We keep meeting small warehouses that pack boxes by hand and fill the gaps with loose paper, which is slow and goes flat. I want an upright paper cushioning machine on wheels that stands beside the packing bench. It turns a roll of kraft paper into springy pads, feeds electrically and cuts by hand. Pads should be somewhere between 100 and 200 mm wide and mustn't unfold when they're dropped into a box. Plan on 400 machines a year.

It has to take the rolls people already buy: two plies wound together, 686 mm wide, 76.2 mm core, 200 mm across when full, 10 kg. Power is an ordinary earthed 120 V, 15 A socket. Keep it within 1 m wide and 850 mm deep, and under 55 kg without paper. It must stay upright on a 10 degree slope, with or without a roll. Pads should come out between 1.2 and 1.6 m above the floor, and nobody should have to reach above 1.75 m. I'd like at least 250 mm of pad a second. The packer works it with one hand and takes the pad with the other, and a cut should need no more than 100 N. Changing the roll and threading the paper should need no tools. Opening it must stop the feed, and the guarding should meet ISO 13857.

We have a general metalworking shop and the usual outside firms: foundries, extruders, plastics moulders and formers, gear cutters, spring makers, heat treatment, plating, painting and electrical wholesalers.

---

The paper arrives 686 mm wide and flat, and has to leave as a pad under 200 mm wide that holds itself together. So I need a forming run, something that locks the plies, and a cutter. The loads are modest: a 10 kg roll, the pull of the feed, and a hand on the cutter. For the cut I assume 200 N at the blade, which a test must confirm. People will pull harder than they need to, so I size the handle and stand for 250 N in the middle of the grip.

**Standing the paper up**

The paper path decides the layout. From the entry roller, 250 mm above the floor, to the feed gears at 1,272 mm is 1,022 mm. Laid flat, that run plus a 200 mm roll would be over 1.2 m deep, against 850 mm allowed. So the paper runs upward. A roll on top could feed straight down, but someone would have to lift 10 kg up there, and with that run below it the pads would come out well under 1.2 m. I put the roll low at the back, with its axis at 272 mm.

The stand has two runners of 40 x 2 mm steel tube, each curled back over itself at the rear. A post stands on each runner with the curl's end welded to its back, and a bent upright plugs into it and leans in to the head. With 250 N on the raised grip and the machine held from tipping, each post carries about 250 x 1.28 / 2 = 160 N m. On a section modulus of 2,161 mm³ that is 74 MPa, or about 85 MPa beside the spigot's screw hole, well inside S235's yield of 235 MPa. On the handle, the same pull puts 250 x 0.287 / 2 = 36 N m, or 58 MPa, on the foot of each 25 x 1.5 mm leg; its peg screws and keys have yet to be worked out. The castors stand 552 mm apart front to back.

**From flat sheet to pad**

The paper leaves the underside of the roll and passes under an entry roller, which keeps the entry point fixed while the roll shrinks. Three 12 mm rods part the plies. Above them a shell narrows from 724 to 286 mm, and its walls turn both edges in round a tapered former of 8 mm rod. This makes two hollow pillows with a flat band between them.

Shell and cover are vacuum-formed ABS with a 3.6 mm wall. Folded 1 mm steel is the alternative. Over roughly 2 m² it weighs 7.9 kg/m² against 3.8, so it adds about 8 kg and takes my estimate of 50 kg past the 55 kg limit. Forming also gives smooth round corners for the paper. It asks for 3 degrees of draft and a single skin, so the paper's rods and the former hang on brackets and standoffs.

Glue would lock the plies, but it is one more thing to refill and clean. I use two toothed wheels of 90 mm pitch diameter that crimp the band and pull the paper as well. Each wheel is three 10 mm discs, with the middle one half a pitch on, so the band is slit and tabs are pushed through. A one-piece wheel with staggered teeth couldn't be hobbed straight through. On the driven wheel the teeth sit a quarter pitch off the keyway, so one disc turned over gives the stagger; the idler's discs have no keyway and are lined up as they are pressed onto their bush. The discs are case-hardened.

A bought 90 W gear motor turns at 86 rpm. Through a 36/48 spur pair the wheels run at 64.5 rpm, so the feed is π x 90 x 64.5 / 60 = 304 mm/s. At rated power up to 90 W / 6.75 rad/s = 13 N m reaches the wheels, a pull of about 300 N. The idler wheel sits in slots behind two springs of about 100 N each and can back off 6 mm for a thick fold. The teeth overlap by 10 mm, so they stay in mesh.

**One handle, one blade**

A foot switch plus a cutting lever would work, but it puts a cable on the floor of a machine that gets wheeled about. Instead one U-shaped handle does both jobs. Pressed forward past neutral it runs the motor; lowered to the rear it cuts. A sprung buffer marks neutral: it is preloaded to 50 N, and the feed switch closes only after 8 of its 10 mm, at about 75 N / 2.6 = 29 N on the grip. Let go, and the paper stops.

Cranks and links push a blade 93 mm across the paper on two 12 mm rods. A square edge would meet all 164 mm of the tunnel's width at once. Slanted 8 degrees, the edge cuts a pad squeezed to 5 mm over about 36 mm at a time. The leverage from the grip rises from 2.8 to 4.9 over the 50 degree stroke, so 200 N at the blade never needs more than 200 / 2.8 = 71 N.

Fixing the blade gap rigidly would mean holding a few hundredths of a millimetre across rods that themselves bend about 0.1 mm. So the fixed blade rocks on its shims under two springs, and the moving blade presses it down 0.3 mm. The springs give 188 N at 20 mm behind the rocking edge, so about 94 N at the cutting edge, 40 mm in front. Both blades are hardened, ground O1.

The head's side plates are 12 mm aluminium. That takes a 10 mm bearing with a 2 mm shoulder behind it, and M5 and M6 threads in the plate edges.

**Making and assembling 400 a year**

The stand's tubes are bent or sawn, coped, welded in a jig and powder-coated afterwards, so bends need generous radii and straight ends. Guides and brackets are laser-cut and folded, with holes kept clear of the bends or drilled after folding. The side plates are laser-cut, then bored and tapped. Bars are sawn and drilled in jigs, and the feed shafts and the hubs are turned. Of the pieces made to drawing, only the core plugs are injection-moulded, because their ribs suit a simple two-plate tool. Springs are coiled to my sizes. I buy the motor, bearings, the bushes of the blade carriage and idler, castors, latches, pull handle, switches and fasteners.

The stand is built first. The head is built separately: motor on the left plate, both crimping wheels in together in mesh, inlet, right plate, spur pair, handle shaft, blade bar, cutter and rear housing. It is then bolted to the stand, the front housing closes it, and the handle goes on. The shell follows with its entry roller and rods already inside, then the cover with the former, and the roll last.

**Checking it against the brief**

- Roll: met. The web has 5 mm a side at its tightest place, the shell's window.
- Supply: met. About 160 W is 1.3 A at 120 V, of the socket's 15 A.
- Width: met, about 870 mm of the 1 m allowed with the castor pedals turned outward. Depth: met, 770 mm of 850 with a full roll.
- Mass: estimated at 50 kg against 55, to be weighed. All that the open points below add must fit in the 5 kg left.
- Outlet: met at 1,402 mm with the flap, between 1,200 and 1,600. Highest reach: met at 1,559 mm, below 1,750.
- Feed: met at 304 mm/s at the motor's rated speed, against 250.
- Cutting effort: 71 N of the 100 N allowed, on my assumed blade force and without friction, to be tested.
- Pad width and holding together: to be tested. The tunnel is 164 mm wide.
- Slope: estimated to tip backward at 12.5 degrees with a roll and 14 without, to be tested.
- One-handed use: met with the flap, as one handle feeds and cuts and leaves the other hand free; to be tried again with the hood. Roll change without tools: met, with a spindle that lifts out. Threading: the cover's draw latches need no tools either, but the crimping wheels stand still while the cover is off, so whether the paper's folded end stays where it is pushed up to them is to be tested.
- Feed stops when opened: met for the cover, where a magnetic switch in the motor's supply opens as it comes off. Missed for the outlet flap, which has no switch; the fixed hood named below does away with it.
- ISO 13857: missed. The flap lifts freely and the shear is only 52 mm below the outlet's rim, so a hand can reach blades and gears. I kept the outlet short and open so that pads come away easily. Before we can claim the standard, a fixed hood must replace the flap, since a switch there would trip on every pad and wouldn't stop the hand-driven blade. With a mouth 40 to 120 mm high the standard wants 850 mm of reach to the blade, and only 250 mm fit straight up below 1.6 m. So the hood must arch forward and down to a mouth between 1.2 and 1.6 m, clear of the hand on the grip and within the 850 mm of depth. It has to be tried with paper, as pads may jam in the bend and cut ones may stay in it until the next one pushes.

Other points stay open. A level push of about 70 N on the raised grip may lift the front wheels with the brakes on; along the handle's own arc, where the cut begins, I estimate 140 N. Against the 250 N I allow for that is too little, and longer runners can't cure it within 850 mm of depth: a level 250 N needs the rear wheels 250 x 1.53 / 490 = 0.78 m behind the centre of mass. So the stand must have a catch that holds it to a firm packing bench. It must hold both ways: with the castors swivelled toward each other, the front wheels are only 0.51 - 70 x 1.53 / 490 = 0.29 m ahead of the centre of mass, so about 490 x 0.29 / 1.53 = 93 N against the handle's feed stop tips the machine forward. At a bench top 0.9 m high, 250 N on the grip would load the catch with (250 - 70) x 1.53 / 0.9 = 306 N one way and (250 - 93) x 1.53 / 0.9 = 267 N the other. How it grips has still to be worked out, as the brief gives neither the bench's height nor its edge. The roll has no brake, so a full one runs on by perhaps 110 mm of paper. It needs a light brake on a core plug, with its drag still to be worked out. The cover settles about 2 mm on its hooks, which uses most of the latches' play, so the keepers must be riveted 2 mm higher. The motor and most of the wiring can be reached only with the head off the stand; I must ask the buyer whether that suits their servicing.

**Open points**

The model that follows still has the flap and the lower keepers, and neither catch nor brake. Four changes hold up its release:

- the outlet hood
- the catch on the packing bench
- the roll's brake
- the higher latch keepers

design.py (build123d, millimetres) builds the pieces and their assembly, and ends with product, the parts list, where each made piece names the folder of its shop programs. Its other words: bodies: what moves as one, the first standing still; joins: how the copies of a body hold; joints: a tree, each at 0 in the pose drawn; stops: copies that meet at the end of a range; loops: pins that close a linkage; couples: gears, screws, belts and cables; followers: pushed along until they touch; springs: their two ends; cables: drawn only; order: each copy with the way it comes from, and how far; show: about six seconds of the product at work; along: threaded on before the wire is fixed; yearly: how many are made in a year; spec: the ratings, loads, sizes and flows of such a product. Part 1 of 3:

FILE: design.py
"""Upright paper cushioning machine on a castor stand: electric feed, hand cut."""

from functools import cache
from math import acos, atan2, cos, degrees, pi, radians, sin, sqrt, tan

from build123d import *


SIDES = (1, -1)
PITCH = {4: 0.7, 5: 0.8, 6: 1, 8: 1.25}
CLEAR, RIVET_HOLE, WASHER_T = {4: 4.5, 5: 5.5, 6: 6.6, 8: 9}, {3: 3.1, 4: 4.1}, 1.6
ON_FLOOR = (Align.CENTER, Align.CENTER, Align.MIN)
X, Y, Z = Vector(1, 0, 0), Vector(0, 1, 0), Vector(0, 0, 1)


def polar(radius, angle):
    return radius * cos(radians(angle)), radius * sin(radians(angle))


def rise(run, angle):
    return run * tan(radians(angle))


# Stand
TUBE, TUBE_WALL, STAND_X, COPE_EAR = 40, 2, 370, 6
RUNNER_Z, RUNNER_FRONT, CURL_Y, CURL_R = 88, -287, 380, 75
POST_Y, POST_TOP, POST_BOLT = 210, 380, 23
UPRIGHT_FOOT, UPRIGHT_LEG, UPRIGHT_LEAN, UPRIGHT_R = 74, 920, 14.6, 80
SPIGOT_BORE, SPIGOT_DOWN, SPIGOT_COLLAR, SPIGOT_UP, SPIGOT_PLAY, SPIGOT_SCREW = 26, 100, 4, 25, 0.4, 70
CROSS_D, CROSS_Z, CROSS_BOLT_X = 30, 402, 326
CROSS_HALF = STAND_X - 13
CASTOR_YS, CASTOR_PLATE, CASTOR_HOLES = (-217, 335), (64, 56, 5), (48, 38)
CASTOR_H = RUNNER_Z - TUBE / 2 - CASTOR_PLATE[2]
WHEEL_D, TRAIL, SWIVELS = 50, 21, (180, 0, 180, 90)
LIGHT_TUBE, LIGHT_WALL = 25, 1.5
SHEET, THIN = 2, 1.5

# Paper roll: 686 mm wide on a 76.2 mm (3 inch) core
ROLL_W, ROLL_D, CORE_D, ROLL_Y = 686, 200, 76.2, 378
CRADLE_L, CRADLE_H, SPINDLE_L = 30, 29, 776
CRADLE_LEAD, CRADLE_TAB, TAB_LEAN = (8, 14), (20, 14), 15
CRADLE_Z = RUNNER_Z + 2 * CURL_R + TUBE / 2
ROLL_Z = CRADLE_Z + SHEET + LIGHT_TUBE / 2
PLUG_FLANGE, PLUG_WALL, PLUG_DEPTH, PLUG_NOSE = 82, 2.5, 30, 8.5

# Shell and cover; heights from the knee, where the taper starts
KNEE_Z, TAPER, DRAFT, PAST = 418, 18.7, 3, 12
SHELL_WALL, SHELL_HALF, SHELL_RIM, SHELL_FOOT = 3.6, 362, -24, -243
SHELL_BACK = POST_Y - CROSS_D / 2
CHUTE_Z, NECK_Z, SHELL_TOP = 272, 647, 699
NECK_HALF = SHELL_HALF - rise(NECK_Z, TAPER)
WINDOW_Z, WINDOW, WINDOW_DEPTH = -190, (ROLL_W + 10, 54), 24
LIP_Y, LIP_OUT, LIP_FOOT, EAR_HALF, EAR_Z = 5, 9, -264, 174, 680
BODY_IN, BODY_TAPER, FACE_Y, FACE_SLOPE = 5.5, 20, -74, 1.5
BODY_TOP, THROAT_HALF, THROAT_Y, COLLAR_HALF, COLLAR_Y = 670, 108, -47, 153, -66
PANEL, PANEL_H = ((334, -32), (334, -4), (284, 126)), 7
PULL_Z, PULL_SPAN, PULL_FLOOR = 539, 179, 10
PAD_OUT, PAD_DRAFT, PAD_END, LATCH_LOW, LATCH_HIGH = 0.7, 1, 108, -147, 528
LATCH_RIVETS, KEEPER_RIVETS, LATCH_PIVOT, LATCH_LOOP_Z = ((68, -15), (68, 15)), ((-11, -5), (-11, 5)), (78, 13.3), 11.3
HOOK_X, HOOK_W, HOOK_RIVETS, HOOK_RAMP, HOOK_TOE = 323, 25, (-28, -42), (30, 30), (52, 12)

# Paper path in the shell
BRACKET_X, BRACKET_R, BRACKET_LOW, BRACKET_KINK = ROLL_W / 2 + 5.5, 6, -120, (4, 75)
BRACKET_BOLTS = (CROSS_Z - KNEE_Z, BRACKET_LOW)
ROD_D, ROLLER_AT, SEPARATORS = 12, (34, -168), ((-5, -115), (25, -100), (55, -115))
ROLLER_L, ROLLER_FLANGE, ROLLER_BORE, ROLLER_SEAT, ROLLER_SEAT_L = ROLL_W + 2, 4, ROD_D + 0.3, 22, 18
FORMER_D, FORMER_R, FORMER_BASE, FORMER_NOSE, FORMER_LOW = 8, 20, 240, 45, -60
FORMER_HIGH = PULL_Z + PULL_SPAN / 2
STANDOFF_L, STANDOFFS = 108, ((127, FORMER_LOW), (-127, FORMER_LOW), (0, FORMER_HIGH))

# Head housing; y and heights from the handle's axis
HEAD_Z, HOUSING_WALL, HOUSING_HALF, HOUSING_LOW, HOUSING_TOP = 1203, 3, 205, -80, 195
HOUSING_FRONT, HOUSING_RIM, LAP_Y, LAP_STEP, LAP_OUT = -87, -6, 7, -14, 5
HEAD_PLATE_T, HEAD_PLATE_ZS = 3, (-43, 112)
HEAD_PLATE_Y = POST_Y - TUBE / 2 - HEAD_PLATE_T
HOUSING_BACK = HEAD_PLATE_Y - 2
FRONT_LEFT, BULGE, BULGE_Y = -189, ((-110, 110), (-184, 110), (-213, -25), (-213, -78), (-110, -78)), -78
DIMPLE_D, DIMPLE_DEPTH, SHAFT_NOTCH, NOTCH_R = 15, 6, 25, 7
# Notches in the rear housing: height, the two sides and the rear end
NOTCHES = {"outlet": (HOUSING_TOP, -94, 94, 86), "hatch": (HOUSING_TOP, -70, 70, 172), "inlet": (HOUSING_LOW, -100, 100, 82), "guard switch": (HOUSING_LOW, -132, -80, 38)}
CONTROL_X, CONTROL_YS, BREAKER_AT, BUSHING = 160, (26, 78, 155), (-27, 48), 12
PANEL_HOLE, GLAND_HOLE, GLAND_AT = BUSHING + 0.5, 16.5, (-40, 62)

# Head frame
PLATE_X, PLATE_T, PLATE_LOW, PLATE_TOP = 107, 12, -68, 119
PLATE_MID, PLATE_OUT = PLATE_X + PLATE_T / 2, PLATE_X + PLATE_T
PLATE_FRONT, PLATE_BACK = HOUSING_FRONT + DIMPLE_DEPTH + HOUSING_WALL, HOUSING_BACK - HOUSING_WALL
MOUNT_ZS, LUG_H, LUG_HOLE, PILOT_Z, PILOT_HOLE = (-19, 87), 20, SHAFT_NOTCH, 34, 10.5
END_T, END_TOP, END_YS, END_SCREW_YS = 10, -55, (-55, 88), (-35, 70)
PATH_Y, PATH_HALF, PATH_DEPTH = 45, 82, 64
INLET, INLET_R = (2 * PATH_HALF, PATH_DEPTH + 2 * THIN + 0.6, 4), 6
TONGUE_HALF, TAB_AT, NECK_SCREWS = 76, (97, 13), ((50, -120), (-50, -120))
NECK_BACK = PATH_Y + PATH_DEPTH / 2
FUNNEL_IN, FUNNEL_KNEE, FUNNEL_ANGLE, FUNNEL_L, FUNNEL_TAB = 1.5, 18, 40, 75, 25
FUNNEL_X, FUNNEL_Y, FUNNEL_SCREW = PATH_HALF - FUNNEL_IN + THIN / 2, PATH_Y - PATH_DEPTH / 2 + FUNNEL_IN - THIN / 2, (50, 17)
TUNNEL_SCREWS = [(a * TAB_AT[0], PATH_Y + b * TAB_AT[1]) for a in SIDES for b in SIDES]
FUNNEL_SCREWS = [(s * FUNNEL_SCREW[0], FUNNEL_Y - FUNNEL_SCREW[1]) for s in SIDES]
GUARD, GUARD_AT, GUARD_GAP, GUARD_SCREWS = (50, 13, 13), (-94, 692), 5, 38
GUARD_Y, GUARD_Z = COLLAR_Y + SHELL_WALL + 2 * GUARD[2] + GUARD_GAP, GUARD_AT[1] + KNEE_Z - HEAD_Z
INTERLOCK_SCREWS, CAPACITOR_AT, EARTH_AT = ((22, -56), (22, -40)), (145, 65), (150, 104)

# Feed: 86 rpm x 36/48 on a pitch circle of 90 mm gives 304 mm/s
NIP_Z, SHAFT_D, JOURNAL_D, STUB_D = 69, 20, 17, 15
SHAFT_FIT, JOURNAL_FIT, STUB_FIT = SHAFT_D - 0.05, JOURNAL_D + 0.01, STUB_D - 0.02
CRIMP_M, CRIMP_TEETH, CRIMP_BACKLASH, IDLER_BORE = 5, 18, 0.2, 25
DISC_T, DISC_HUB, DISC_RELIEF, DISCS = 10, 40, 0.5, (-1, 0, 1)
CRIMP_W, STAGGER = len(DISCS) * DISC_T, 90 / CRIMP_TEETH
DRIVE_Y, IDLER_Y = (PATH_Y + s * CRIMP_M * CRIMP_TEETH / 2 for s in SIDES)
SPUR_M, PINION_TEETH, WHEEL_TEETH, SPUR_W, SPUR_BACKLASH, SPUR_ANGLE = 2, 36, 48, 12, 0.2, -58
SPUR_X, SPUR_HUB_D, SPUR_L = -124, 30, 22
MOTOR_AT = Vector(DRIVE_Y, NIP_Z) + Vector(polar(SPUR_M * (PINION_TEETH + WHEEL_TEETH) / 2, SPUR_ANGLE))
MOTOR_FRAME, MOTOR_OFFSET, MOTOR_PCD = 90, 18, 104  # face of a 90 mm frame gearhead
MOTOR_SCREWS = [MOTOR_AT + Vector(polar(MOTOR_PCD / 2, a)) - Vector(0, MOTOR_OFFSET) for a in range(45, 360, 90)]
BEARING_D, BEARING_SEAT, BEARING_W = 35, 34.98, 10  # 6003 in an N7 seat
SHOULDER_X = PLATE_X - 0.5  # clear of the right bearing, so that the frame cannot pinch the pair
CLIP_T, GROOVE_D, GROOVE_W = 1.2, 19, 1.3  # DIN 471, 20 mm
GROOVE_X = CRIMP_W / 2 + 0.1
GROOVES = (GROOVE_X, -GROOVE_X - GROOVE_W)
KEY_L, GEAR_KEY_L, KEYWAYS = 20, 28, {SHAFT_D: (6, 3.5, 2.8), STUB_D: (5, 3, 2.3)}  # DIN 6885: width, depth in the shaft and in the hub
TIE_X, TIE_HOLE, IDLER_FLATS, FLATS_FROM, IDLER_LIFT = 94, 8.5, 12, 84, 6
IDLER_SLOT, IDLER_SLOT_AT = (IDLER_FLATS + IDLER_LIFT + 1.2, SHAFT_D + 0.4, 3), (IDLER_Y - (IDLER_LIFT - 1) / 2, NIP_Z)
SPRING_BAR, SPRING_BAR_Y, SPRING_BAR_SCREWS = (12, 30), -64, (9, -9)
NUT_M8 = 6.8
FRAME_SCREWS = [(y, END_TOP - END_T / 2) for y in END_SCREW_YS] + [(SPRING_BAR_Y, NIP_Z + z) for z in SPRING_BAR_SCREWS]
MOTOR_TAGS = [(20, 39, z) for z in (88, 100, 112)]
IDLER_SPRING_Y = SPRING_BAR_Y + SPRING_BAR[0] / 2 + NUT_M8
IDLER_SPRING = dict(wire=2, outer=14, active_coils=10, free_length=56, fitted_length=IDLER_Y - IDLER_FLATS / 2 - IDLER_SPRING_Y)

# Cutter
GUIDE_D, GUIDE_SEAT, GUIDE_BUSH, GUIDE_BUSH_L, GUIDE_X, GUIDE_Z = 12, 12.03, 14, 20, 130, 132
CRANK_R, CRANK_REST, CRANK_TAIL, CRANK_X, CRANK_T, CRANK_W, CRANK_BOSS = 108, -27, 74, 149, 12, 22, 40
LINK_L, LINK_T, LINK_Z, PIN_D, PIN_L, FEED_ANGLE, CUT_ANGLE = 58, 5, 129, 8, 6, -4.3, 50
CRANK_OUT = CRANK_X + CRANK_T


def carriage_y(angle):
    """Where crank and link hold the carriage when the handle is lowered by this angle; the leverage grows from 2.8 to 4.9."""
    z, y = polar(CRANK_R, CRANK_REST + angle)
    return y + sqrt(LINK_L**2 - (z - LINK_Z) ** 2)


# The carriage is two sliders beside the paper; only the moving blade crosses it, above the fixed one
SHEAR_Z, SLIDER, SLIDER_YS, CARRIAGE_Y = 147, (65, 24.5), (-38, 17), carriage_y(0)
BLADE_T, BLADE_BEVEL, BLADE_SLANT = 5.8, 40, 8
MOVING_HALF, MOVING_YS, MOVING_SCREWS = 126, (-67, -0.5), ((104, -30), (117, -30))
FIXED_HALF, FIXED_Y, FIXED_PROUD, FIXED_LAND, FIXED_RELIEF = 95, PATH_Y + PATH_DEPTH / 2 + 1, 0.3, 3, 0.4
HORN, HORN_NOTCH, RAMP_H, RAMP_ANGLE = (7, 14), (4, 9), 0.7, 4
FIXED_EDGE = X * (FIXED_HALF - HORN[0] - HORN_NOTCH[0] / 2), X * (-FIXED_HALF - 5)
BAR, BAR_HALF, FRONT_BAR_Y, REAR_BAR_Y = (12, 22), 142, -74, 164
BLADE_BAR, BLADE_BAR_Y, BLADE_X, BLADE_SCREW_Y, BLADE_SCREW_L, SHIM_T = (30, BAR[1]), 133, 55, 138, 25, 0.5
BAR_TOP, FIXED_Z, ROCK_Y = PLATE_TOP + BAR[1], SHEAR_Z + FIXED_PROUD, BLADE_BAR_Y - BLADE_BAR[0] / 2
BLADE_SPRING = dict(wire=2, outer=13, active_coils=5, free_length=23.5, fitted_length=BLADE_SCREW_L - BLADE_T + FIXED_RELIEF)
STRIPPER, STRIPPER_SCREW_X, STOP_X, STOP_PAD = (35, 18), 9, 106, (20, 8, 10)
TUNNEL_TOP, GUIDE_YS = SHEAR_Z - 3, (FRONT_BAR_Y - BAR[0] / 2, REAR_BAR_Y + BAR[0] / 2)
# The return springs only balance the handle's weight, so that it gains no speed when let go
RETURN_YS = (SLIDER_YS[1], REAR_BAR_Y - BAR[0] / 2)
RETURN_SPRING = dict(wire=1.1, outer=18, active_coils=27, free_length=207, fitted_length=RETURN_YS[1] - RETURN_YS[0])
# Neutral: the buffer stands against its screws' heads with 50 N, and the feed switch closes only after it has given 8 of its 10 mm
BUFFER, BUFFER_HALF, BUFFER_X, BUFFER_HOLE, BUFFER_POCKET, BUFFER_Y = 20, 112, 60, 8.5, (16, 16), FRONT_BAR_Y + BAR[0] / 2
BUFFER_SCREW_L = SLIDER_YS[0] - BUFFER_Y
BUFFER_SPRING = dict(wire=1.3, outer=15, active_coils=7, free_length=42, fitted_length=BUFFER_SCREW_L - BUFFER + BUFFER_POCKET[1])
SWITCH_Y, SWITCH_Z, SWITCH_SCREW_ZS = 70, 30, (14, 0)
SWITCH_GAP, SWITCH_NECK, SWITCH_NUT = 4, 6.5, 2  # two nuts on the switch's neck set the gap to the crank's tail
OUTLET_HALF, OUTLET_YS, OUTLET_LOW, OUTLET_TOP, SPACER_L = 88, (11, 81), 156, HOUSING_TOP + 4, 50
HATCH_Z = BAR_TOP + SPACER_L

# Handle and flap
LEAN, HANDLE_X, HANDLE_R, HANDLE_BEND, GRIP_D, GRIP_FROM = 25, 236, 362, 50, 34, 281
BUSH_SEAT, BUSH_COLLAR, HANDLE_FIT = 25, 30, SHAFT_D - 0.1
ARM_X, ARM_T, ARM_W, ARM_L, ARM_FLANGE, ARM_TOP = 245, 5, 45, 100, 28, 75
HUB_D, HUB_L, HUB_SCREWS = 48, 25, 24
HANDLE_KEY_XS = (CRANK_X + KEY_L / 2, ARM_X - HUB_L / 2)
PEG_D, PEG_L, PEG_THREAD, PEG_SCREWS = 21.7, 70, 13, (26, 56)
HINGE_SEAT, HINGE_Y, KNUCKLE, LEAF, HINGE_XS, HINGE_RIVET_Y = 199, -22, 2.5, 1, (-80, 0, 80), -14
FLAP_W, FLAP_T, FLAP_LEGS = 244, 1.5, ((17, 56), (12, 78), (62, 40), (7, 75))
HINGE_L, HEEL, FLAP_OPEN = 180, (31, 18), -20
PAD_T, PAD_LEAN, PAD_L, PAD_Z = 51.8, 9, 268, 157

HEAD, KNEE = Pos(0, 0, HEAD_Z), Pos(0, 0, KNEE_Z)
HANDLE = HEAD * Rot(-LEAN, 0, 0)
FACE = Plane((0, FACE_Y, 0), X, Rot(-FACE_SLOPE, 0, 0).y_axis.direction * -1)
SEAT_ROOF = Plane((0, LAP_Y, HINGE_SEAT), X, (0, *polar(1, 90 + DRAFT)))
ROOF = Plane((0, HOUSING_RIM, HOUSING_TOP), X, (0, *polar(1, 90 - DRAFT)))
FLANK = Plane((HOUSING_HALF, LAP_Y, 0), polar(1, 90 - DRAFT), polar(1, -DRAFT))
HINGE = SEAT_ROOF.location * Pos(0, HINGE_Y - LAP_Y, KNUCKLE)
CONTROLS = [ROOF.location * Pos(CONTROL_X, y - HOUSING_RIM, 0) for y in CONTROL_YS]
BREAKER = FLANK.location * Pos(BREAKER_AT[0] - LAP_Y, BREAKER_AT[1], 0)
HOOKS = [Pos(s * HOOK_X, (LIP_Y + SHELL_RIM) / 2, SHELL_FOOT + SHELL_WALL + rise(LIP_Y - SHELL_RIM, DRAFT) / 2) * Rot(-DRAFT, 0, 0) for s in SIDES]
GLAND = Plane((GLAND_AT[0], HOUSING_BACK, GLAND_AT[1]), X, Y).location


def at(point, way):
    """A place whose z axis points that way."""
    return Plane(point, z_dir=way).location


def on_shaft(x, y, z, turn=0, way=1):
    """A place on a shaft of the head, with its keyway turned up from +y."""
    return HEAD * Plane((x, y, z), (0, *polar(1, turn)), X * way).location


def latch_seats(out, y, angle):
    """Places of the four latches on a side wall: x to the rear, z outward."""
    # The left pair mirrors the right
    seats = []
    for s in SIDES:
        for slope, along in ((0, LATCH_LOW), (TAPER, LATCH_HIGH)):
            wall = Pos(s * SHELL_HALF, 0, 0) * Rot(0, -s * slope, 0) * Pos(s * out, y, along)
            seats.append(wall * Rot(0, 0, s * angle) * Plane((0, 0, 0), Y, X * s).location * Pos(-y, 0, 0))
    return seats


def both_sides(half):
    return [*half, *((-x, y) for x, y in reversed(half))]


def upright_x(z):
    return STAND_X - rise(z - POST_TOP - UPRIGHT_FOOT, UPRIGHT_LEAN)


PAD_SEATS = latch_seats(PAD_OUT, SHELL_RIM, PAD_DRAFT)
KEEPER_SEATS = latch_seats(LIP_OUT, LIP_Y, -DRAFT)
UPRIGHT_PATH = [Z * SPIGOT_COLLAR, Z * UPRIGHT_FOOT, Z * UPRIGHT_FOOT + (-X).rotate(Axis.Y, 90 - UPRIGHT_LEAN) * UPRIGHT_LEG]
HANDLE_PATH = [Vector(x, 0, z) for x, z in both_sides([(HANDLE_X, ARM_TOP), (HANDLE_X, HANDLE_R)])]
FORMER_PATH = [Vector(p) for p in both_sides([(0.5, FORMER_LOW), (FORMER_BASE, FORMER_LOW), (FORMER_NOSE, FORMER_HIGH)])]
FLAP_PATH = [Vector(4, KNUCKLE - LEAF - FLAP_T / 2).rotate(Axis.Z, FLAP_LEGS[0][1])]
for leg in FLAP_LEGS:
    FLAP_PATH.append(FLAP_PATH[-1] + Vector(polar(*leg)))


# Features that several pieces share
@cache
def tapped(d, depth):
    """A blind thread below z = 0, drilled three pitches deeper."""
    core, floor = round(d - PITCH[d], 1) / 2, -depth - 3 * PITCH[d]
    with BuildPart() as hole:
        with BuildSketch(Plane.XZ):
            Polygon((0, 0), (0, floor - 0.6 * core), (core, floor), (core, -depth), (d / 2, -depth), (d / 2, 0), align=None)
        revolve()
    return hole.part


def turned(profile):
    """A round piece from its (radius, z) outline."""
    with BuildPart() as piece:
        with BuildSketch(Plane.XZ):
            Polygon(*profile, align=None)
        revolve()
    return piece.part


def sleeve(d, bore, length, start=0):
    return turned([(bore / 2, start), (d / 2, start), (d / 2, start + length), (bore / 2, start + length)])


def bent_tube(path, radius, d, bore=0):
    with BuildPart() as tube:
        with BuildLine() as line:
            FilletPolyline(*path, radius=radius)
        with BuildSketch(at(path[0], path[1] - path[0])):
            Circle(d / 2)
            if bore:
                Circle(bore / 2, mode=Mode.SUBTRACT)
        sweep(path=line.wire())
    return tube.part


def folded(path, t, radius=None):
    """The section of a folded strip, from its middle line."""
    with BuildSketch() as section:
        with BuildLine():
            FilletPolyline(*path, radius=(radius or t) + t / 2)
        trace(line_width=t)
    return section.sketch


def hub_keyway(bore):
    width, _, depth = KEYWAYS[bore]
    with BuildSketch() as seat:
        Circle(bore / 2)
        Rectangle(bore / 2 + depth, width, align=(Align.MIN, Align.CENTER))
    return seat.sketch


def shaft_keyway(d, length=KEY_L):
    """The pocket for a key, on the +x side of a shaft along z."""
    width, depth, _ = KEYWAYS[d]
    with BuildPart() as pocket:
        with BuildSketch(Plane.YZ.offset(d / 2 - depth)):
            SlotOverall(length, width, rotation=90)
        extrude(amount=width)
    return pocket.part

def toothed(module, teeth, backlash):
    """Involute teeth of 20 degrees, the first on +x."""
    pitch = module * teeth / 2
    base, root, tip = pitch * cos(radians(20)), pitch - 1.25 * module, pitch + module
    involute = lambda r: tan(acos(base / max(r, base))) - acos(base / max(r, base))
    root_fillet = lambda r: (0.17 + 2 / teeth) * module * max(0, 1 - (r - root) / (0.7 * module)) ** 3
    half = lambda r: degrees((pi * module / 2 - backlash) / (2 * pitch) + involute(pitch) - involute(r) + root_fillet(r) / r)
    radii = [root + (tip - root) * (k / 8) ** 1.5 for k in range(9)]
    with BuildSketch() as gear:
        with BuildLine():
            for a in (360 * k / teeth for k in range(teeth)):
                for s in SIDES:
                    Spline([polar(r, a + s * half(r)) for r in radii])
                RadiusArc(polar(tip, a + half(tip)), polar(tip, a - half(tip)), tip)
                RadiusArc(polar(root, a + 360 / teeth - half(root)), polar(root, a + half(root)), root)
        make_face()
    return gear.sketch

def tray(wall, rim, outline, depth, corner, edge, angle=DRAFT, floor=None):
    """A drafted, round-edged block that rises from a rim plane, less the wall: one feature of a vacuum-formed skin."""
    with BuildPart() as block:
        with BuildSketch(rim.offset(-PAST)):
            Polygon(*outline, align=None)
            if wall:
                offset(amount=-wall / cos(radians(angle)), kind=Kind.INTERSECTION)
        extrude(amount=PAST + depth - wall, dir=rim.z_dir)
        draft(block.faces().filter_by(lambda f: abs(f.normal_at().dot(rim.z_dir)) < 0.1), rim, angle)
        if floor:
            split(bisect_by=floor.offset(-wall), keep=Keep.BOTTOM)
        corners = block.edges().filter_by(lambda e: abs((e % 0).dot(rim.z_dir)) > 0.6)
        hollow = [corners.sort_by_distance(rim.from_local_coords(b))[0] for a, b, c in zip(outline, outline[1:], outline[2:])
                  if (Vector(b) - Vector(a)).cross(Vector(c) - Vector(b)).Z < 0]
        fillet(corners - hollow, corner - wall)
        if hollow:
            fillet([block.edges().sort_by_distance(e.center())[0] for e in hollow], corner + wall)
        fillet(block.faces().sort_by(Axis(rim.origin, rim.z_dir))[-1].edges(), edge - wall)
    return block.part


def blend(form, feature, rim, radius):
    """Adds a feature to a form and rounds the seam between them."""
    with BuildPart() as joined:
        add(form)
        add(feature)
        seam = joined.edges(Select.NEW).filter_by(lambda e: rim.to_local_coords(e @ 0.5).Z > 0.1 - PAST)
        fillet(seam.sort_by(Axis(rim.origin, rim.z_dir + Vector(0.01, 0, 0.02)))[::-1], radius)
    return joined.part


# Stand
def runner_line():
    with BuildLine(Plane.YZ) as line:
        Line((RUNNER_FRONT, 0), (CURL_Y, 0))
        JernArc((CURL_Y, 0), (1, 0), CURL_R, 180)
        Line((CURL_Y, 2 * CURL_R), (POST_Y + COPE_EAR, 2 * CURL_R))
    return line.wire()


def make_runner():
    with BuildPart() as runner:
        with BuildSketch(at(Y * RUNNER_FRONT, Y)):
            Circle(TUBE / 2)
            Circle(TUBE / 2 - TUBE_WALL, mode=Mode.SUBTRACT)
        sweep(path=runner_line())
        with Locations((0, POST_Y, 2 * CURL_R)):
            Hole(TUBE / 2, TUBE)
    return runner.part


def make_post():
    with BuildPart() as post:
        add(sleeve(TUBE, TUBE - 2 * TUBE_WALL, POST_TOP - RUNNER_Z - COPE_EAR, COPE_EAR))
        with Locations(at(Z * 0, Y)):
            Hole(TUBE / 2, TUBE)
        with Locations(at(Z * (POST_TOP - RUNNER_Z - POST_BOLT), X)):
            Hole(CLEAR[6] / 2, TUBE)
        with Locations(at((0, TUBE / 2, POST_TOP - RUNNER_Z - SPIGOT_SCREW), Y)):
            Hole(CLEAR[6] / 2, 5)
    return post.part


def make_castor_plate():
    with BuildPart() as plate:
        with BuildSketch():
            RectangleRounded(*CASTOR_PLATE[:2], 4)
            with GridLocations(*CASTOR_HOLES, 2, 2):
                Circle(CLEAR[5] / 2, mode=Mode.SUBTRACT)
        extrude(amount=CASTOR_PLATE[2])
    return plate.part


def make_cradle():
    """The slopes at the inner end lead the core plugs in; the tab at the outer end stops the spindle."""
    half, tab = LIGHT_TUBE / 2 + 0.6 + SHEET / 2, Vector(SPINDLE_L / 2 - STAND_X + 3, SHEET / 2)
    with BuildPart() as cradle:
        with BuildSketch(Plane.YZ):
            add(folded(both_sides([(half, CRADLE_H), (half, SHEET / 2)]), SHEET))
        extrude(amount=CRADLE_L / 2, both=True)
        chamfer(cradle.edges().filter_by(Axis.Y).group_by(Axis.Z)[-1].group_by(Axis.X)[0], *CRADLE_LEAD[::-1], reference=cradle.faces().sort_by(Axis.X)[0])
        with BuildSketch(Plane.XZ):
            add(folded([(0, SHEET / 2), tab, tab + Vector(polar(CRADLE_TAB[1], 90 - TAB_LEAN))], SHEET))
        extrude(amount=CRADLE_TAB[0] / 2, both=True)
        with Locations(at(Z * 17, Y)):
            Hole(4, CRADLE_L)
    return cradle.part


def make_upright():
    return bent_tube(UPRIGHT_PATH, UPRIGHT_R, TUBE, TUBE - 2 * TUBE_WALL)


# Welded into the upright, it plugs into the post and is bolted through; a screw from behind draws it against the post's wall
def make_spigot():
    bore, seat = SPIGOT_BORE / 2, TUBE / 2 - TUBE_WALL - SPIGOT_PLAY / 2
    with BuildPart() as spigot:
        add(turned([(bore, -SPIGOT_DOWN), (seat - 1, -SPIGOT_DOWN), (seat, 1 - SPIGOT_DOWN), (seat, 0), (TUBE / 2, 0), (TUBE / 2, SPIGOT_COLLAR),
                    (seat, SPIGOT_COLLAR), (seat, SPIGOT_UP - 1), (seat - 1, SPIGOT_UP), (bore, SPIGOT_UP)]))
        with Locations(at(Z * -POST_BOLT, X)):
            Hole(CLEAR[6] / 2, TUBE)
        with Locations(at((0, seat, -SPIGOT_SCREW), Y)):
            Hole(3, seat)
    return spigot.part


def make_cross_tube():
    with BuildPart() as tube:
        add(sleeve(CROSS_D, CROSS_D - 2 * TUBE_WALL, 2 * CROSS_HALF, -CROSS_HALF), rotation=(0, 90, 0))
        with Locations(*(X * s * STAND_X for s in SIDES)):
            Hole(TUBE / 2, TUBE)
        with Locations(*(at(X * s * CROSS_BOLT_X, Y) for s in SIDES)):
            Hole(CLEAR[6] / 2, TUBE)
    return tube.part


# Welded across the uprights; the heads of the rear housing's screws pilot the head in it
def make_head_plate():
    with BuildPart() as plate:
        with BuildSketch() as outline:
            Polygon(*both_sides([(upright_x(HEAD_Z + z) + 5, z) for z in HEAD_PLATE_ZS]), align=None)
            fillet(outline.vertices(), 4)
            with Locations((0, sum(HEAD_PLATE_ZS) / 2)):
                RectangleRounded(160, 100, 15, mode=Mode.SUBTRACT)
            with Locations([(s * PLATE_MID, z) for s in SIDES for z in MOUNT_ZS]):
                Circle(CLEAR[6] / 2, mode=Mode.SUBTRACT)
            with Locations([(s * PLATE_MID, PILOT_Z) for s in SIDES]):
                Circle(PILOT_HOLE / 2, mode=Mode.SUBTRACT)
        extrude(amount=HEAD_PLATE_T)
    return plate.part


def make_spindle():
    return sleeve(LIGHT_TUBE, LIGHT_TUBE - 2 * LIGHT_WALL, SPINDLE_L, -SPINDLE_L / 2)


def make_core_plug():
    bore, hub = LIGHT_TUBE / 2 + 0.25, LIGHT_TUBE / 2 + 0.25 + PLUG_WALL
    with BuildPart() as plug:
        add(turned([(bore, -PLUG_WALL - PLUG_NOSE), (hub - 0.2, -PLUG_WALL - PLUG_NOSE), (hub, -PLUG_WALL), (PLUG_FLANGE / 2, -PLUG_WALL),
                    (PLUG_FLANGE / 2, 0), (hub, 0), (hub - 0.5, PLUG_DEPTH), (bore + 0.5, PLUG_DEPTH), (bore, 3 - PLUG_WALL - PLUG_NOSE)]))
        fillet(plug.edges().filter_by(lambda e: e.geom_type == GeomType.CIRCLE and abs(e.radius - hub) < 0.01), 1)
        with BuildSketch():
            with PolarLocations(hub - 1, 6):
                Rectangle(CORE_D / 2 + 0.04 - hub + 1, PLUG_WALL, align=(Align.MIN, Align.CENTER))
        extrude(amount=PLUG_DEPTH - 2, taper=0.6)
        chamfer(plug.edges().filter_by_position(Axis.Z, PLUG_DEPTH - 2.1, PLUG_DEPTH - 1.9).sort_by_distance(Z * PLUG_DEPTH)[-6:], 5)
    return plug.part


# Forming unit
SHELL_PLANE, LIP_PLANE = Plane((0, SHELL_RIM, 0), X, Y), Plane((0, LIP_Y, 0), X, -Y)


def shell_form(wall):
    with BuildPart() as chute:
        for z, half, back, radius in ((SHELL_FOOT - PAST, SHELL_HALF, SHELL_BACK, 12), (0, SHELL_HALF, SHELL_BACK, 12),
                                      (CHUTE_Z, SHELL_HALF - rise(CHUTE_Z, TAPER), SHELL_BACK, 38),
                                      (NECK_Z, NECK_HALF, NECK_BACK, 62), (SHELL_TOP + PAST, NECK_HALF, NECK_BACK, 62)):
            with BuildSketch(Plane.XY.offset(z - rise(wall, TAPER / 2))) as section:
                Polygon(*both_sides([(half - wall - rise(y - SHELL_RIM, DRAFT), y) for y in (SHELL_RIM - PAST, back - wall)]), align=None)
                fillet(section.vertices().group_by(Axis.Y)[-1], radius - wall)
        loft(ruled=True)
        split(bisect_by=Plane((0, SHELL_RIM, SHELL_FOOT), X, (0, *polar(1, 90 + DRAFT))).offset(wall))
        fillet(chute.faces().sort_by(Axis.Z)[0].edges().sort_by(Axis.Y)[1:], 10 - wall)
    form, rims = chute.part, [Plane(seat * Pos(SHELL_RIM, 0, 0) * Rot(0, 90 - PAD_DRAFT, 0)) for seat in PAD_SEATS]
    for rim in rims[1::2]:  # bosses for the upper latches
        form = blend(form, tray(wall, rim, [(0, -33), (50, -33), (50, 33), (0, 33)], PAD_END - SHELL_RIM, 10, 8, PAD_DRAFT), SHELL_PLANE, 5 + wall)
    for rim, (below, above) in zip(rims[::2], ((70, 74), (74, 70))):  # shallow pads for the lower ones
        form += tray(wall, rim, [(0, -below), (80, -below), (80, above), (0, above)], PAD_END + 12 - SHELL_RIM, 32, 30, PAD_DRAFT)
    return form


def make_shell():
    with BuildPart() as shell:
        add(shell_form(0))
        add(shell_form(SHELL_WALL), mode=Mode.SUBTRACT)
        split(bisect_by=SHELL_PLANE)
        split(bisect_by=Plane.XY.offset(SHELL_TOP), keep=Keep.BOTTOM)
        with BuildSketch(Plane.XZ.offset(-SHELL_BACK)):
            with Locations((0, WINDOW_Z)):
                RectangleRounded(*WINDOW, NOTCH_R)
        extrude(amount=WINDOW_DEPTH, mode=Mode.SUBTRACT)
        with Locations(*(at((s * CROSS_BOLT_X, SHELL_BACK, z), Y) for s in SIDES for z in BRACKET_BOLTS)):
            Hole(CLEAR[6] / 2, 5)
        with Locations(*(at((x, NECK_BACK, z + HEAD_Z - KNEE_Z), Y) for x, z in NECK_SCREWS)):
            Hole(CLEAR[5] / 2, 5)
        with Locations(*(seat * Pos(p) for seat in PAD_SEATS for p in LATCH_RIVETS)):
            Hole(RIVET_HOLE[4] / 2, 5)
    return shell.part


def cover_form(wall):
    lip, neck, body, top = SHELL_HALF + LIP_OUT, NECK_HALF + LIP_OUT, SHELL_HALF - BODY_IN, SHELL_TOP + 2 * PAST
    knee = rise(LIP_OUT, TAPER / 2)
    form = tray(wall, LIP_PLANE, both_sides([(lip, LIP_FOOT), (lip, knee), (neck, NECK_Z + knee), (neck, EAR_Z - 14), (EAR_HALF, EAR_Z), (EAR_HALF, top + 40)]),
                LIP_Y - SHELL_RIM + SHELL_WALL + 0.1, 14, 7.2)
    hood = tray(wall, LIP_PLANE, both_sides([(body, SHELL_FOOT), (body, 0), (body - rise(BODY_TOP, BODY_TAPER), BODY_TOP)]), 100, 17, 15, floor=FACE)
    throat = tray(wall, LIP_PLANE, both_sides([(THROAT_HALF, NECK_Z - 40), (THROAT_HALF, top + 20)]), LIP_Y - THROAT_Y, 16, 14)
    collar = tray(wall, LIP_PLANE, both_sides([(COLLAR_HALF, EAR_Z - 6), (COLLAR_HALF, top - 4)]), LIP_Y - COLLAR_Y, 12, 7.5)
    panel = tray(wall, FACE, both_sides(PANEL), PANEL_H, 14, 7.5, 25)
    for feature, radius in ((hood, 4.5), (throat, 4), (collar, 3.5), (panel, 4)):
        form = blend(form, feature, LIP_PLANE, radius + wall)
    return form


def make_cover():
    with BuildPart() as cover:
        add(cover_form(0))
        add(cover_form(SHELL_WALL), mode=Mode.SUBTRACT)
        split(bisect_by=LIP_PLANE)
        split(bisect_by=Plane.XY.offset(SHELL_TOP), keep=Keep.BOTTOM)
        with Locations(*(FACE.location * Pos(p) for p in (*STANDOFFS, (0, FORMER_HIGH - PULL_SPAN)))):
            Hole(CLEAR[6] / 2, 5)
        with Locations(*(at((GUARD_AT[0] + s * GUARD_SCREWS / 2, COLLAR_Y, GUARD_AT[1]), Y) for s in SIDES)):
            Hole(CLEAR[4] / 2, 5)
        with Locations(*(place * Pos(0, y, 0) for place in HOOKS for y in HOOK_RIVETS)):
            Hole(RIVET_HOLE[4] / 2, 5)
        with Locations(*(seat * Pos(p) for seat in KEEPER_SEATS for p in KEEPER_RIVETS)):
            Hole(RIVET_HOLE[3] / 2, 5)
    return cover.part


# Head housing
LAP_PLANE, REAR_PLANE = Plane((0, LAP_Y, 0), X, -Y), Plane((0, HOUSING_RIM, 0), -X, Y)


def front_form(wall):
    low, top, lap = HOUSING_LOW - LAP_OUT, HOUSING_TOP + LAP_OUT, HOUSING_HALF + LAP_OUT
    form = tray(wall, LAP_PLANE, [(HOUSING_HALF, HOUSING_LOW), (HOUSING_HALF, HOUSING_TOP), (FRONT_LEFT, HOUSING_TOP), (FRONT_LEFT, HOUSING_LOW)], LAP_Y - HOUSING_FRONT, 12, 9)
    bulge = tray(wall, LAP_PLANE, BULGE, LAP_Y - BULGE_Y, 20, 9)
    hinge_seat = tray(wall, LAP_PLANE, both_sides([(FLAP_W / 2 + 26, top - 60), (FLAP_W / 2 + 26, HINGE_SEAT)]), 72, 24, 22)
    overlap = tray(wall, LAP_PLANE, [(lap, low), (lap, top), (-lap - 8, top), (-lap - 8, low)], LAP_Y - LAP_STEP, 15, 5)
    for feature, radius in ((bulge, 4), (overlap, 3.5)):
        form = blend(form, feature, LAP_PLANE, radius + wall)
    with BuildPart() as dimpled:
        add(form)
        add(hinge_seat)
        with Locations(*(at((s * PLATE_MID, HOUSING_FRONT + DIMPLE_DEPTH + wall, NIP_Z), -Y) for s in SIDES)):
            floor = DIMPLE_D / 2 + rise(wall, 22.5)
            Cone(floor, floor + 10, 10, align=ON_FLOOR, mode=Mode.SUBTRACT)
        mouths, floors = dimpled.edges(Select.LAST).filter_by(GeomType.CIRCLE).group_by(Axis.Y)
        fillet(mouths, 5 - wall)
        fillet(floors, 3 + wall)
    return dimpled.part


def make_front_housing():
    with BuildPart() as housing:
        add(front_form(0))
        add(front_form(HOUSING_WALL), mode=Mode.SUBTRACT)
        split(bisect_by=LAP_PLANE)
        with Locations(at(X * 0, X)):
            Hole(SHAFT_NOTCH / 2, ARM_X)
        with Locations(*(at((s * PLATE_MID, PLATE_FRONT, NIP_Z), Y) for s in SIDES)):
            Hole(CLEAR[6] / 2, 5)
        with Locations(BREAKER):
            Hole(PANEL_HOLE / 2, 5)
        with Locations(*(HINGE * Pos(x, HINGE_RIVET_Y, -KNUCKLE) for x in HINGE_XS)):
            Hole(RIVET_HOLE[4] / 2, 5)
    return housing.part


def rear_form(wall):
    return tray(wall, REAR_PLANE, both_sides([(HOUSING_HALF, HOUSING_LOW), (HOUSING_HALF, HOUSING_TOP)]), HOUSING_BACK - HOUSING_RIM, 12, 10)


def make_rear_housing():
    with BuildPart() as housing:
        add(rear_form(0))
        add(rear_form(HOUSING_WALL), mode=Mode.SUBTRACT)
        split(bisect_by=REAR_PLANE)
        for z, left, right, end in NOTCHES.values():
            with BuildSketch(Plane.XY.offset(z)), Locations(((left + right) / 2, 0)):
                RectangleRounded(right - left, 2 * end, NOTCH_R)
            extrude(amount=15, both=True, mode=Mode.SUBTRACT)
        with Locations(at(X * 0, X)):
            Hole(SHAFT_NOTCH / 2, ARM_X)
        with Locations(*(at((s * PLATE_MID, HOUSING_BACK, z), Y) for s in SIDES for z in MOUNT_ZS)):
            Hole(LUG_HOLE / 2, 5)
        with Locations(*(at((s * PLATE_MID, HOUSING_BACK, PILOT_Z), Y) for s in SIDES)):
            Hole(CLEAR[6] / 2, 5)
        with Locations(*CONTROLS):
            Hole(PANEL_HOLE / 2, 5)
        with Locations(GLAND):
            Hole(GLAND_HOLE / 2, 5)
    return housing.part


def make_flap():
    """Two heels beside the hinge meet the housing before the flap passes its balance, so it always falls shut."""
    sole = Vector(-HEEL[1], FLAP_T / 2 - KNUCKLE).rotate(Axis.Z, DRAFT + FLAP_OPEN)
    knee = Axis(sole, (*polar(1, DRAFT + FLAP_OPEN), 0)).intersect(Axis(FLAP_PATH[0], FLAP_PATH[1] - FLAP_PATH[0]))
    with BuildPart() as flap:
        with BuildSketch(Plane.YZ.offset(FLAP_W / 2 - HEEL[0])):
            add(folded([sole, knee, FLAP_PATH[0]], FLAP_T))
        extrude(amount=HEEL[0], dir=X)
        mirror(about=Plane.YZ)
        with BuildSketch(Plane.YZ):
            add(folded(FLAP_PATH, FLAP_T))
        extrude(amount=FLAP_W / 2, both=True)
    return flap.part


# Paper path in the shell
def make_right_bracket():
    """Behind the rods it bends in, to follow the shell's draft."""
    back, top, low = SHELL_BACK - SHELL_WALL, BRACKET_BOLTS[0] + 13, BRACKET_BOLTS[1] - 15
    x, (inward, kink) = BRACKET_X + SHEET / 2, BRACKET_KINK
    with BuildPart() as bracket:
        with BuildSketch(Plane.XY.offset(top)):
            add(folded([(x, SHELL_RIM), (x, kink), (x - inward, back - SHEET / 2), (CROSS_BOLT_X - 12, back - SHEET / 2)], SHEET, BRACKET_R))
        extrude(amount=200, dir=-Z)
        with BuildSketch(Plane.YZ) as side:
            Polygon((-18, -125), (20, -182), (kink + 10, -182), (back - 20, low), (back, low), (back, top), (back - 20, top), (kink + 10, -88), (-18, -88), align=None)
            fillet(side.vertices().sort_by(Axis.X)[:3], 8)
            with Locations(ROLLER_AT, *SEPARATORS):
                Circle(CLEAR[6] / 2, mode=Mode.SUBTRACT)
        extrude(amount=SHELL_HALF, mode=Mode.INTERSECT)
        with Locations(*(at((CROSS_BOLT_X, back, z), Y) for z in BRACKET_BOLTS)):
            Hole(CLEAR[6] / 2, 5)
    return bracket.part


def make_left_bracket():
    return mirror(make_right_bracket(), Plane.YZ)


def make_paper_rod():
    with BuildPart() as rod:
        Cylinder(ROD_D / 2, 2 * BRACKET_X)
        with Locations(*(at(Z * s * BRACKET_X, Z * s) for s in SIDES)):
            add(tapped(6, 16), mode=Mode.SUBTRACT)
    return rod.part


def make_entry_roller():
    with BuildPart() as roller:
        add(sleeve(LIGHT_TUBE, LIGHT_TUBE - 2 * TUBE_WALL, ROLLER_L, -ROLLER_L / 2))
        with Locations([(0, 0, s * ROLLER_L / 2) for s in SIDES]):
            Hole(ROLLER_SEAT / 2, ROLLER_SEAT_L)
    return roller.part


def make_roller_bush():
    bore, seat = ROLLER_BORE / 2, ROLLER_SEAT / 2 + 0.05
    return turned([(bore, -ROLLER_FLANGE), (LIGHT_TUBE / 2, -ROLLER_FLANGE), (LIGHT_TUBE / 2, 0), (seat, 0), (seat, 15), (seat - 0.5, 16), (bore, 16)])


def make_former():
    return bent_tube(FORMER_PATH, FORMER_R, FORMER_D)


def make_standoff():
    with BuildPart() as standoff:
        Cylinder(ROD_D / 2, STANDOFF_L, align=ON_FLOOR)
        with Locations(at(Z * 0, -Z)):
            add(tapped(6, 16), mode=Mode.SUBTRACT)
    return standoff.part

# Riveted to the cover's floor; its ramp rides up on the shell's floor, and its wide toe then carries the cover next to the shell's side wall
def make_cover_hook():
    knee = Vector(0, SHEET / 2)
    with BuildPart() as hook:
        with BuildSketch(Plane.YZ):
            add(folded([(-HOOK_TOE[1], SHEET / 2), knee, knee + Vector(polar(*HOOK_RAMP))], SHEET))
        extrude(amount=HOOK_TOE[0] / 2, both=True)
        with Locations((0, -HOOK_TOE[1])):
            Box(HOOK_W, 6 - HOOK_RIVETS[1] - HOOK_TOE[1], SHEET, align=(Align.CENTER, Align.MAX, Align.MIN))
        with Locations([(0, y) for y in HOOK_RIVETS]):
            Hole(RIVET_HOLE[4] / 2, 2 * SHEET)
    return hook.part

# Hangs on the left plate and holds the guard switch behind the cover's magnet
def make_interlock_bracket():
    x, (y, top) = -PLATE_OUT - SHEET / 2, INTERLOCK_SCREWS[1]
    with BuildPart() as bracket:
        with BuildSketch(Plane.XY.offset(GUARD_Z)):
            add(folded([(x, y + 11), (x, GUARD_Y + SHEET / 2), (GUARD_AT[0] + GUARD[0] / 2, GUARD_Y + SHEET / 2)], SHEET))
        extrude(amount=GUARD[1] / 2, both=True)
        with Locations((x, y, GUARD_Z)):
            Box(SHEET, 22, top + 8 - GUARD_Z, align=ON_FLOOR)
        with Locations(*(at((x, *p), X) for p in INTERLOCK_SCREWS), *(at((GUARD_AT[0] + s * GUARD_SCREWS / 2, GUARD_Y + SHEET / 2, GUARD_Z), Y) for s in SIDES)):
            Hole(CLEAR[4] / 2, SHEET)
    return bracket.part


# Head frame
def side_plate(side):
    """x runs to the rear and y up; the right plate's inside is z = 0, the left plate's z = PLATE_T. Two lugs pass the housing and bear on the head plate."""
    inside = PLATE_T * (side < 0)
    with BuildPart() as plate:
        with BuildSketch() as outline:
            Polygon((PLATE_FRONT, PLATE_LOW + 8), (PLATE_FRONT + 8, PLATE_LOW), (END_YS[1], PLATE_LOW), (PLATE_BACK - 6, PLATE_LOW + 3), (PLATE_BACK, PLATE_LOW + 9),
                    (PLATE_BACK, PLATE_TOP), (PLATE_FRONT, PLATE_TOP), align=None)
            with Locations([(HEAD_PLATE_Y, z) for z in MOUNT_ZS]):
                Rectangle(10, LUG_H, align=(Align.MAX, Align.CENTER))
            with Locations(IDLER_SLOT_AT):
                RectangleRounded(*IDLER_SLOT, mode=Mode.SUBTRACT)
            with Locations((DRIVE_Y, NIP_Z)):
                Circle(BEARING_D / 2 - 2.5, mode=Mode.SUBTRACT)
            Circle(BUSH_SEAT / 2, mode=Mode.SUBTRACT)
            if side < 0:
                with Locations(MOTOR_AT):
                    Circle(17.5, mode=Mode.SUBTRACT)
        extrude(amount=PLATE_T)
        with Locations((DRIVE_Y, NIP_Z, inside)):
            Hole(BEARING_SEAT / 2, BEARING_W)
        with Locations(*FRAME_SCREWS):
            Hole(CLEAR[5] / 2)
        for places, d in ((MOTOR_SCREWS, CLEAR[6]), (INTERLOCK_SCREWS, 4)) if side < 0 else (([(SWITCH_Y, z) for z in SWITCH_SCREW_ZS] + [EARTH_AT], 4), ([CAPACITOR_AT], 8)):
            with Locations(*places):
                Hole(d / 2)
        with Locations(at((PLATE_FRONT, NIP_Z, PLATE_T / 2), -X), at((BLADE_SCREW_Y, PLATE_TOP, PLATE_T / 2), Y), at((PLATE_BACK, PILOT_Z, PLATE_T / 2), X),
                       *(at((HEAD_PLATE_Y, z, PLATE_T / 2), X) for z in MOUNT_ZS)):
            add(tapped(6, 16), mode=Mode.SUBTRACT)
        with Locations(*(at((y, PLATE_TOP, PLATE_T / 2), Y) for y in (FRONT_BAR_Y + 1, REAR_BAR_Y))):
            add(tapped(5, 15), mode=Mode.SUBTRACT)
    return plate.part


def make_right_plate():
    return side_plate(1)


def make_left_plate():
    return side_plate(-1)


def make_end_plate():
    with BuildPart() as plate:
        with BuildSketch():
            with Locations((0, sum(END_YS) / 2)):
                Rectangle(2 * PLATE_X, END_YS[1] - END_YS[0])
            with Locations((0, PATH_Y)):
                RectangleRounded(*INLET, mode=Mode.SUBTRACT)
        extrude(amount=-END_T)
        fillet(plate.faces().sort_by(Axis.Z)[0].inner_wires()[0].edges(), INLET_R)  # the paper is drawn in over this edge
        with Locations(*TUNNEL_SCREWS, *FUNNEL_SCREWS):
            Hole(CLEAR[4] / 2)
        with Locations(*(at((s * PLATE_X, y, -END_T / 2), X * s) for s in SIDES for y in END_SCREW_YS)):
            add(tapped(5, 15), mode=Mode.SUBTRACT)
    return plate.part


def make_front_tunnel():
    """Half of the paper tunnel, with a notch for its crimping gear; it stands on two tabs and holds the pad right up to the blades."""
    web, flange, height = (PATH_DEPTH + THIN) / 2, PATH_HALF + THIN / 2, TUNNEL_TOP - END_TOP
    with BuildPart() as half:
        with BuildSketch(Plane.XY.offset(3 * THIN)):
            add(folded(both_sides([(flange, 0.5), (flange, web)]), THIN))
        extrude(amount=height - 3 * THIN, dir=Z)
        with BuildSketch(Plane.XZ.offset(-0.5)):
            add(folded([(flange, 6 * THIN), (flange, THIN / 2), (PLATE_X - 2, THIN / 2)], THIN))
            mirror(about=Plane.YZ)
        extrude(amount=2 * TAB_AT[1] - 1, dir=Y)
        with BuildSketch(Plane.XZ):
            with Locations((0, height)):
                RectangleRounded(CRIMP_W + 10, 2 * (TUNNEL_TOP - NIP_Z + 56), 5)
        extrude(amount=-PATH_DEPTH, mode=Mode.SUBTRACT)
        with Locations([(s * TAB_AT[0], TAB_AT[1]) for s in SIDES]):
            Hole(CLEAR[4] / 2, 2 * THIN)
    return half.part


def make_rear_tunnel():
    """A tongue reaches down through the end plate and carries the shell's neck."""
    with BuildPart() as half:
        add(make_front_tunnel())
        with Locations((0, PATH_DEPTH / 2, 10)):
            Box(2 * TONGUE_HALF, THIN, END_TOP - NECK_SCREWS[0][1] + 22, align=(Align.CENTER, Align.MIN, Align.MAX))
        with Locations(*(at((x, PATH_DEPTH / 2, z - END_TOP), Y) for x, z in NECK_SCREWS)):
            Hole(CLEAR[5] / 2, 5)
    return half.part


def inlet_guide(outline, screw):
    """One wall of the funnel from the chute to the inlet: it hangs from a tab and flares toward +y."""
    knee, way = Vector(0, -FUNNEL_KNEE), Vector(polar(1, FUNNEL_ANGLE - 90))
    with BuildPart() as guide:
        with BuildSketch(Plane.YZ):
            add(folded([(FUNNEL_TAB, -THIN / 2), (0, -THIN / 2), knee, knee + way * 6], THIN))
        extrude(amount=outline[0][0], both=True)
        with BuildSketch(Pos(Plane.YZ.from_local_coords(knee + way * 6)) * Rot(FUNNEL_ANGLE - 90, 0, 0)):
            Polygon(*outline, align=None)
        extrude(amount=THIN / 2, both=True)
        with Locations([(s * screw[0], screw[1]) for s in SIDES]):
            Hole(CLEAR[4] / 2, 2 * THIN)
    return guide.part


def make_front_guide():
    return inlet_guide(both_sides([(TONGUE_HALF, 0), (105, 45), (105, FUNNEL_L)]), FUNNEL_SCREW)


def make_right_guide():
    return inlet_guide([(25, 0), (65, 55), (65, FUNNEL_L), (20, FUNNEL_L), (-13, 40), (-25, 0)], (TAB_AT[1], TAB_AT[0] - FUNNEL_X))


def make_left_guide():
    return mirror(make_right_guide(), Plane.YZ)


# Feed
def circlip_grooves():
    return [sleeve(SHAFT_D + 1, GROOVE_D, GROOVE_W, z) for z in GROOVES]


def make_drive_shaft():
    body, journal, stub, left, right = SHAFT_FIT / 2, JOURNAL_FIT / 2, STUB_FIT / 2, SPUR_X - SPUR_L, PLATE_OUT - 1
    with BuildPart() as shaft:
        add(turned([(0, left + 3), (rise(3, 30), left), (stub - 0.5, left), (stub, left + 0.5), (stub, SPUR_X), (journal, SPUR_X), (journal, -PLATE_X), (body, -PLATE_X),
                    (body, SHOULDER_X), (journal, SHOULDER_X), (journal, right - 0.5), (journal - 0.5, right), (rise(3, 30), right), (0, right - 3)]))
        add(circlip_grooves(), mode=Mode.SUBTRACT)
        add(shaft_keyway(SHAFT_D, GEAR_KEY_L), mode=Mode.SUBTRACT)
        with Locations((0, 0, SPUR_X - SPUR_L / 2)):
            add(shaft_keyway(STUB_D), mode=Mode.SUBTRACT)
    return shaft.part


def make_idler_shaft():
    with BuildPart() as shaft:
        Cylinder(SHAFT_FIT / 2, 2 * PLATE_OUT)
        add(circlip_grooves(), mode=Mode.SUBTRACT)
        with GridLocations(0, IDLER_FLATS + 10, 1, 2), Locations([(0, 0, s * (FLATS_FROM + 20)) for s in SIDES]):
            Box(2 * SHAFT_D, 10, 40, mode=Mode.SUBTRACT)
        with Locations(*(at(Z * s * TIE_X, Y) for s in SIDES)):
            Hole(TIE_HOLE / 2)
    return shaft.part


def crimping_disc(bore):
    """Three make a wheel. The middle one is turned over, and so stands half a pitch on: the band is slit beside it and its tabs are pushed through."""
    with BuildPart() as disc:
        with BuildSketch():
            add(toothed(CRIMP_M, CRIMP_TEETH, CRIMP_BACKLASH), rotation=STAGGER)
        extrude(amount=DISC_T / 2 - DISC_RELIEF, both=True)
        Cylinder(DISC_HUB / 2, DISC_T)
        with BuildSketch():
            add(bore)
        extrude(amount=DISC_T, both=True, mode=Mode.SUBTRACT)
    return disc.part


def make_drive_gear():
    return crimping_disc(hub_keyway(SHAFT_D))


def make_idler_gear():
    return crimping_disc(Circle(IDLER_BORE / 2))


def spur_gear(teeth):
    with BuildPart() as gear:
        with BuildSketch():
            add(toothed(SPUR_M, teeth, SPUR_BACKLASH))
        extrude(amount=SPUR_W)
        Cylinder(SPUR_HUB_D / 2, SPUR_L, align=ON_FLOOR)
        with BuildSketch():
            add(hub_keyway(STUB_D))
        extrude(amount=SPUR_L, mode=Mode.SUBTRACT)
        with Locations(at((-SPUR_HUB_D / 2, 0, (SPUR_W + SPUR_L) / 2), -X)):
            Hole(2.5, SPUR_HUB_D / 2)
    return gear.part


def make_pinion():
    return spur_gear(PINION_TEETH)


def make_spur_wheel():
    return spur_gear(WHEEL_TEETH)


def make_spring_bar():
    with BuildPart() as bar:
        Box(2 * PLATE_X, *SPRING_BAR)
        with Locations(*(at(X * s * TIE_X, Y) for s in SIDES)):
            Hole(4)
        with Locations(*(at((s * PLATE_X, 0, z), X * s) for s in SIDES for z in SPRING_BAR_SCREWS)):
            add(tapped(5, 15), mode=Mode.SUBTRACT)
    return bar.part


def coil(spring):
    return sleeve(spring["outer"], spring["outer"] - 2 * spring["wire"], spring["fitted_length"])


def make_idler_spring():
    return coil(IDLER_SPRING)


# Cutter
def rod_bar(screw_y):
    """Spans the side plates and holds the guide rods, each by a set screw from below."""
    with BuildPart() as bar:
        Box(2 * BAR_HALF, *BAR, align=ON_FLOOR)
        with Locations(*(at((s * GUIDE_X, 0, GUIDE_Z - PLATE_TOP), Y) for s in SIDES)):
            Hole(GUIDE_SEAT / 2)
        with Locations([(s * GUIDE_X, 0) for s in SIDES]):
            Hole(2.5, GUIDE_Z - PLATE_TOP)
        with Locations([(s * PLATE_MID, screw_y) for s in SIDES]):
            Hole(CLEAR[5] / 2)
    return bar.part


def make_front_bar():
    with BuildPart() as bar:
        add(rod_bar(1))
        with Locations(*(at((s * BUFFER_X, 0, GUIDE_Z - PLATE_TOP), Y) for s in SIDES)):
            Hole(3)
    return bar.part


def make_rear_bar():
    with BuildPart() as bar:
        add(rod_bar(0))
        with Locations([(s * BLADE_X, 0, BAR[1]) for s in SIDES]):
            add(tapped(5, 11), mode=Mode.SUBTRACT)
    return bar.part
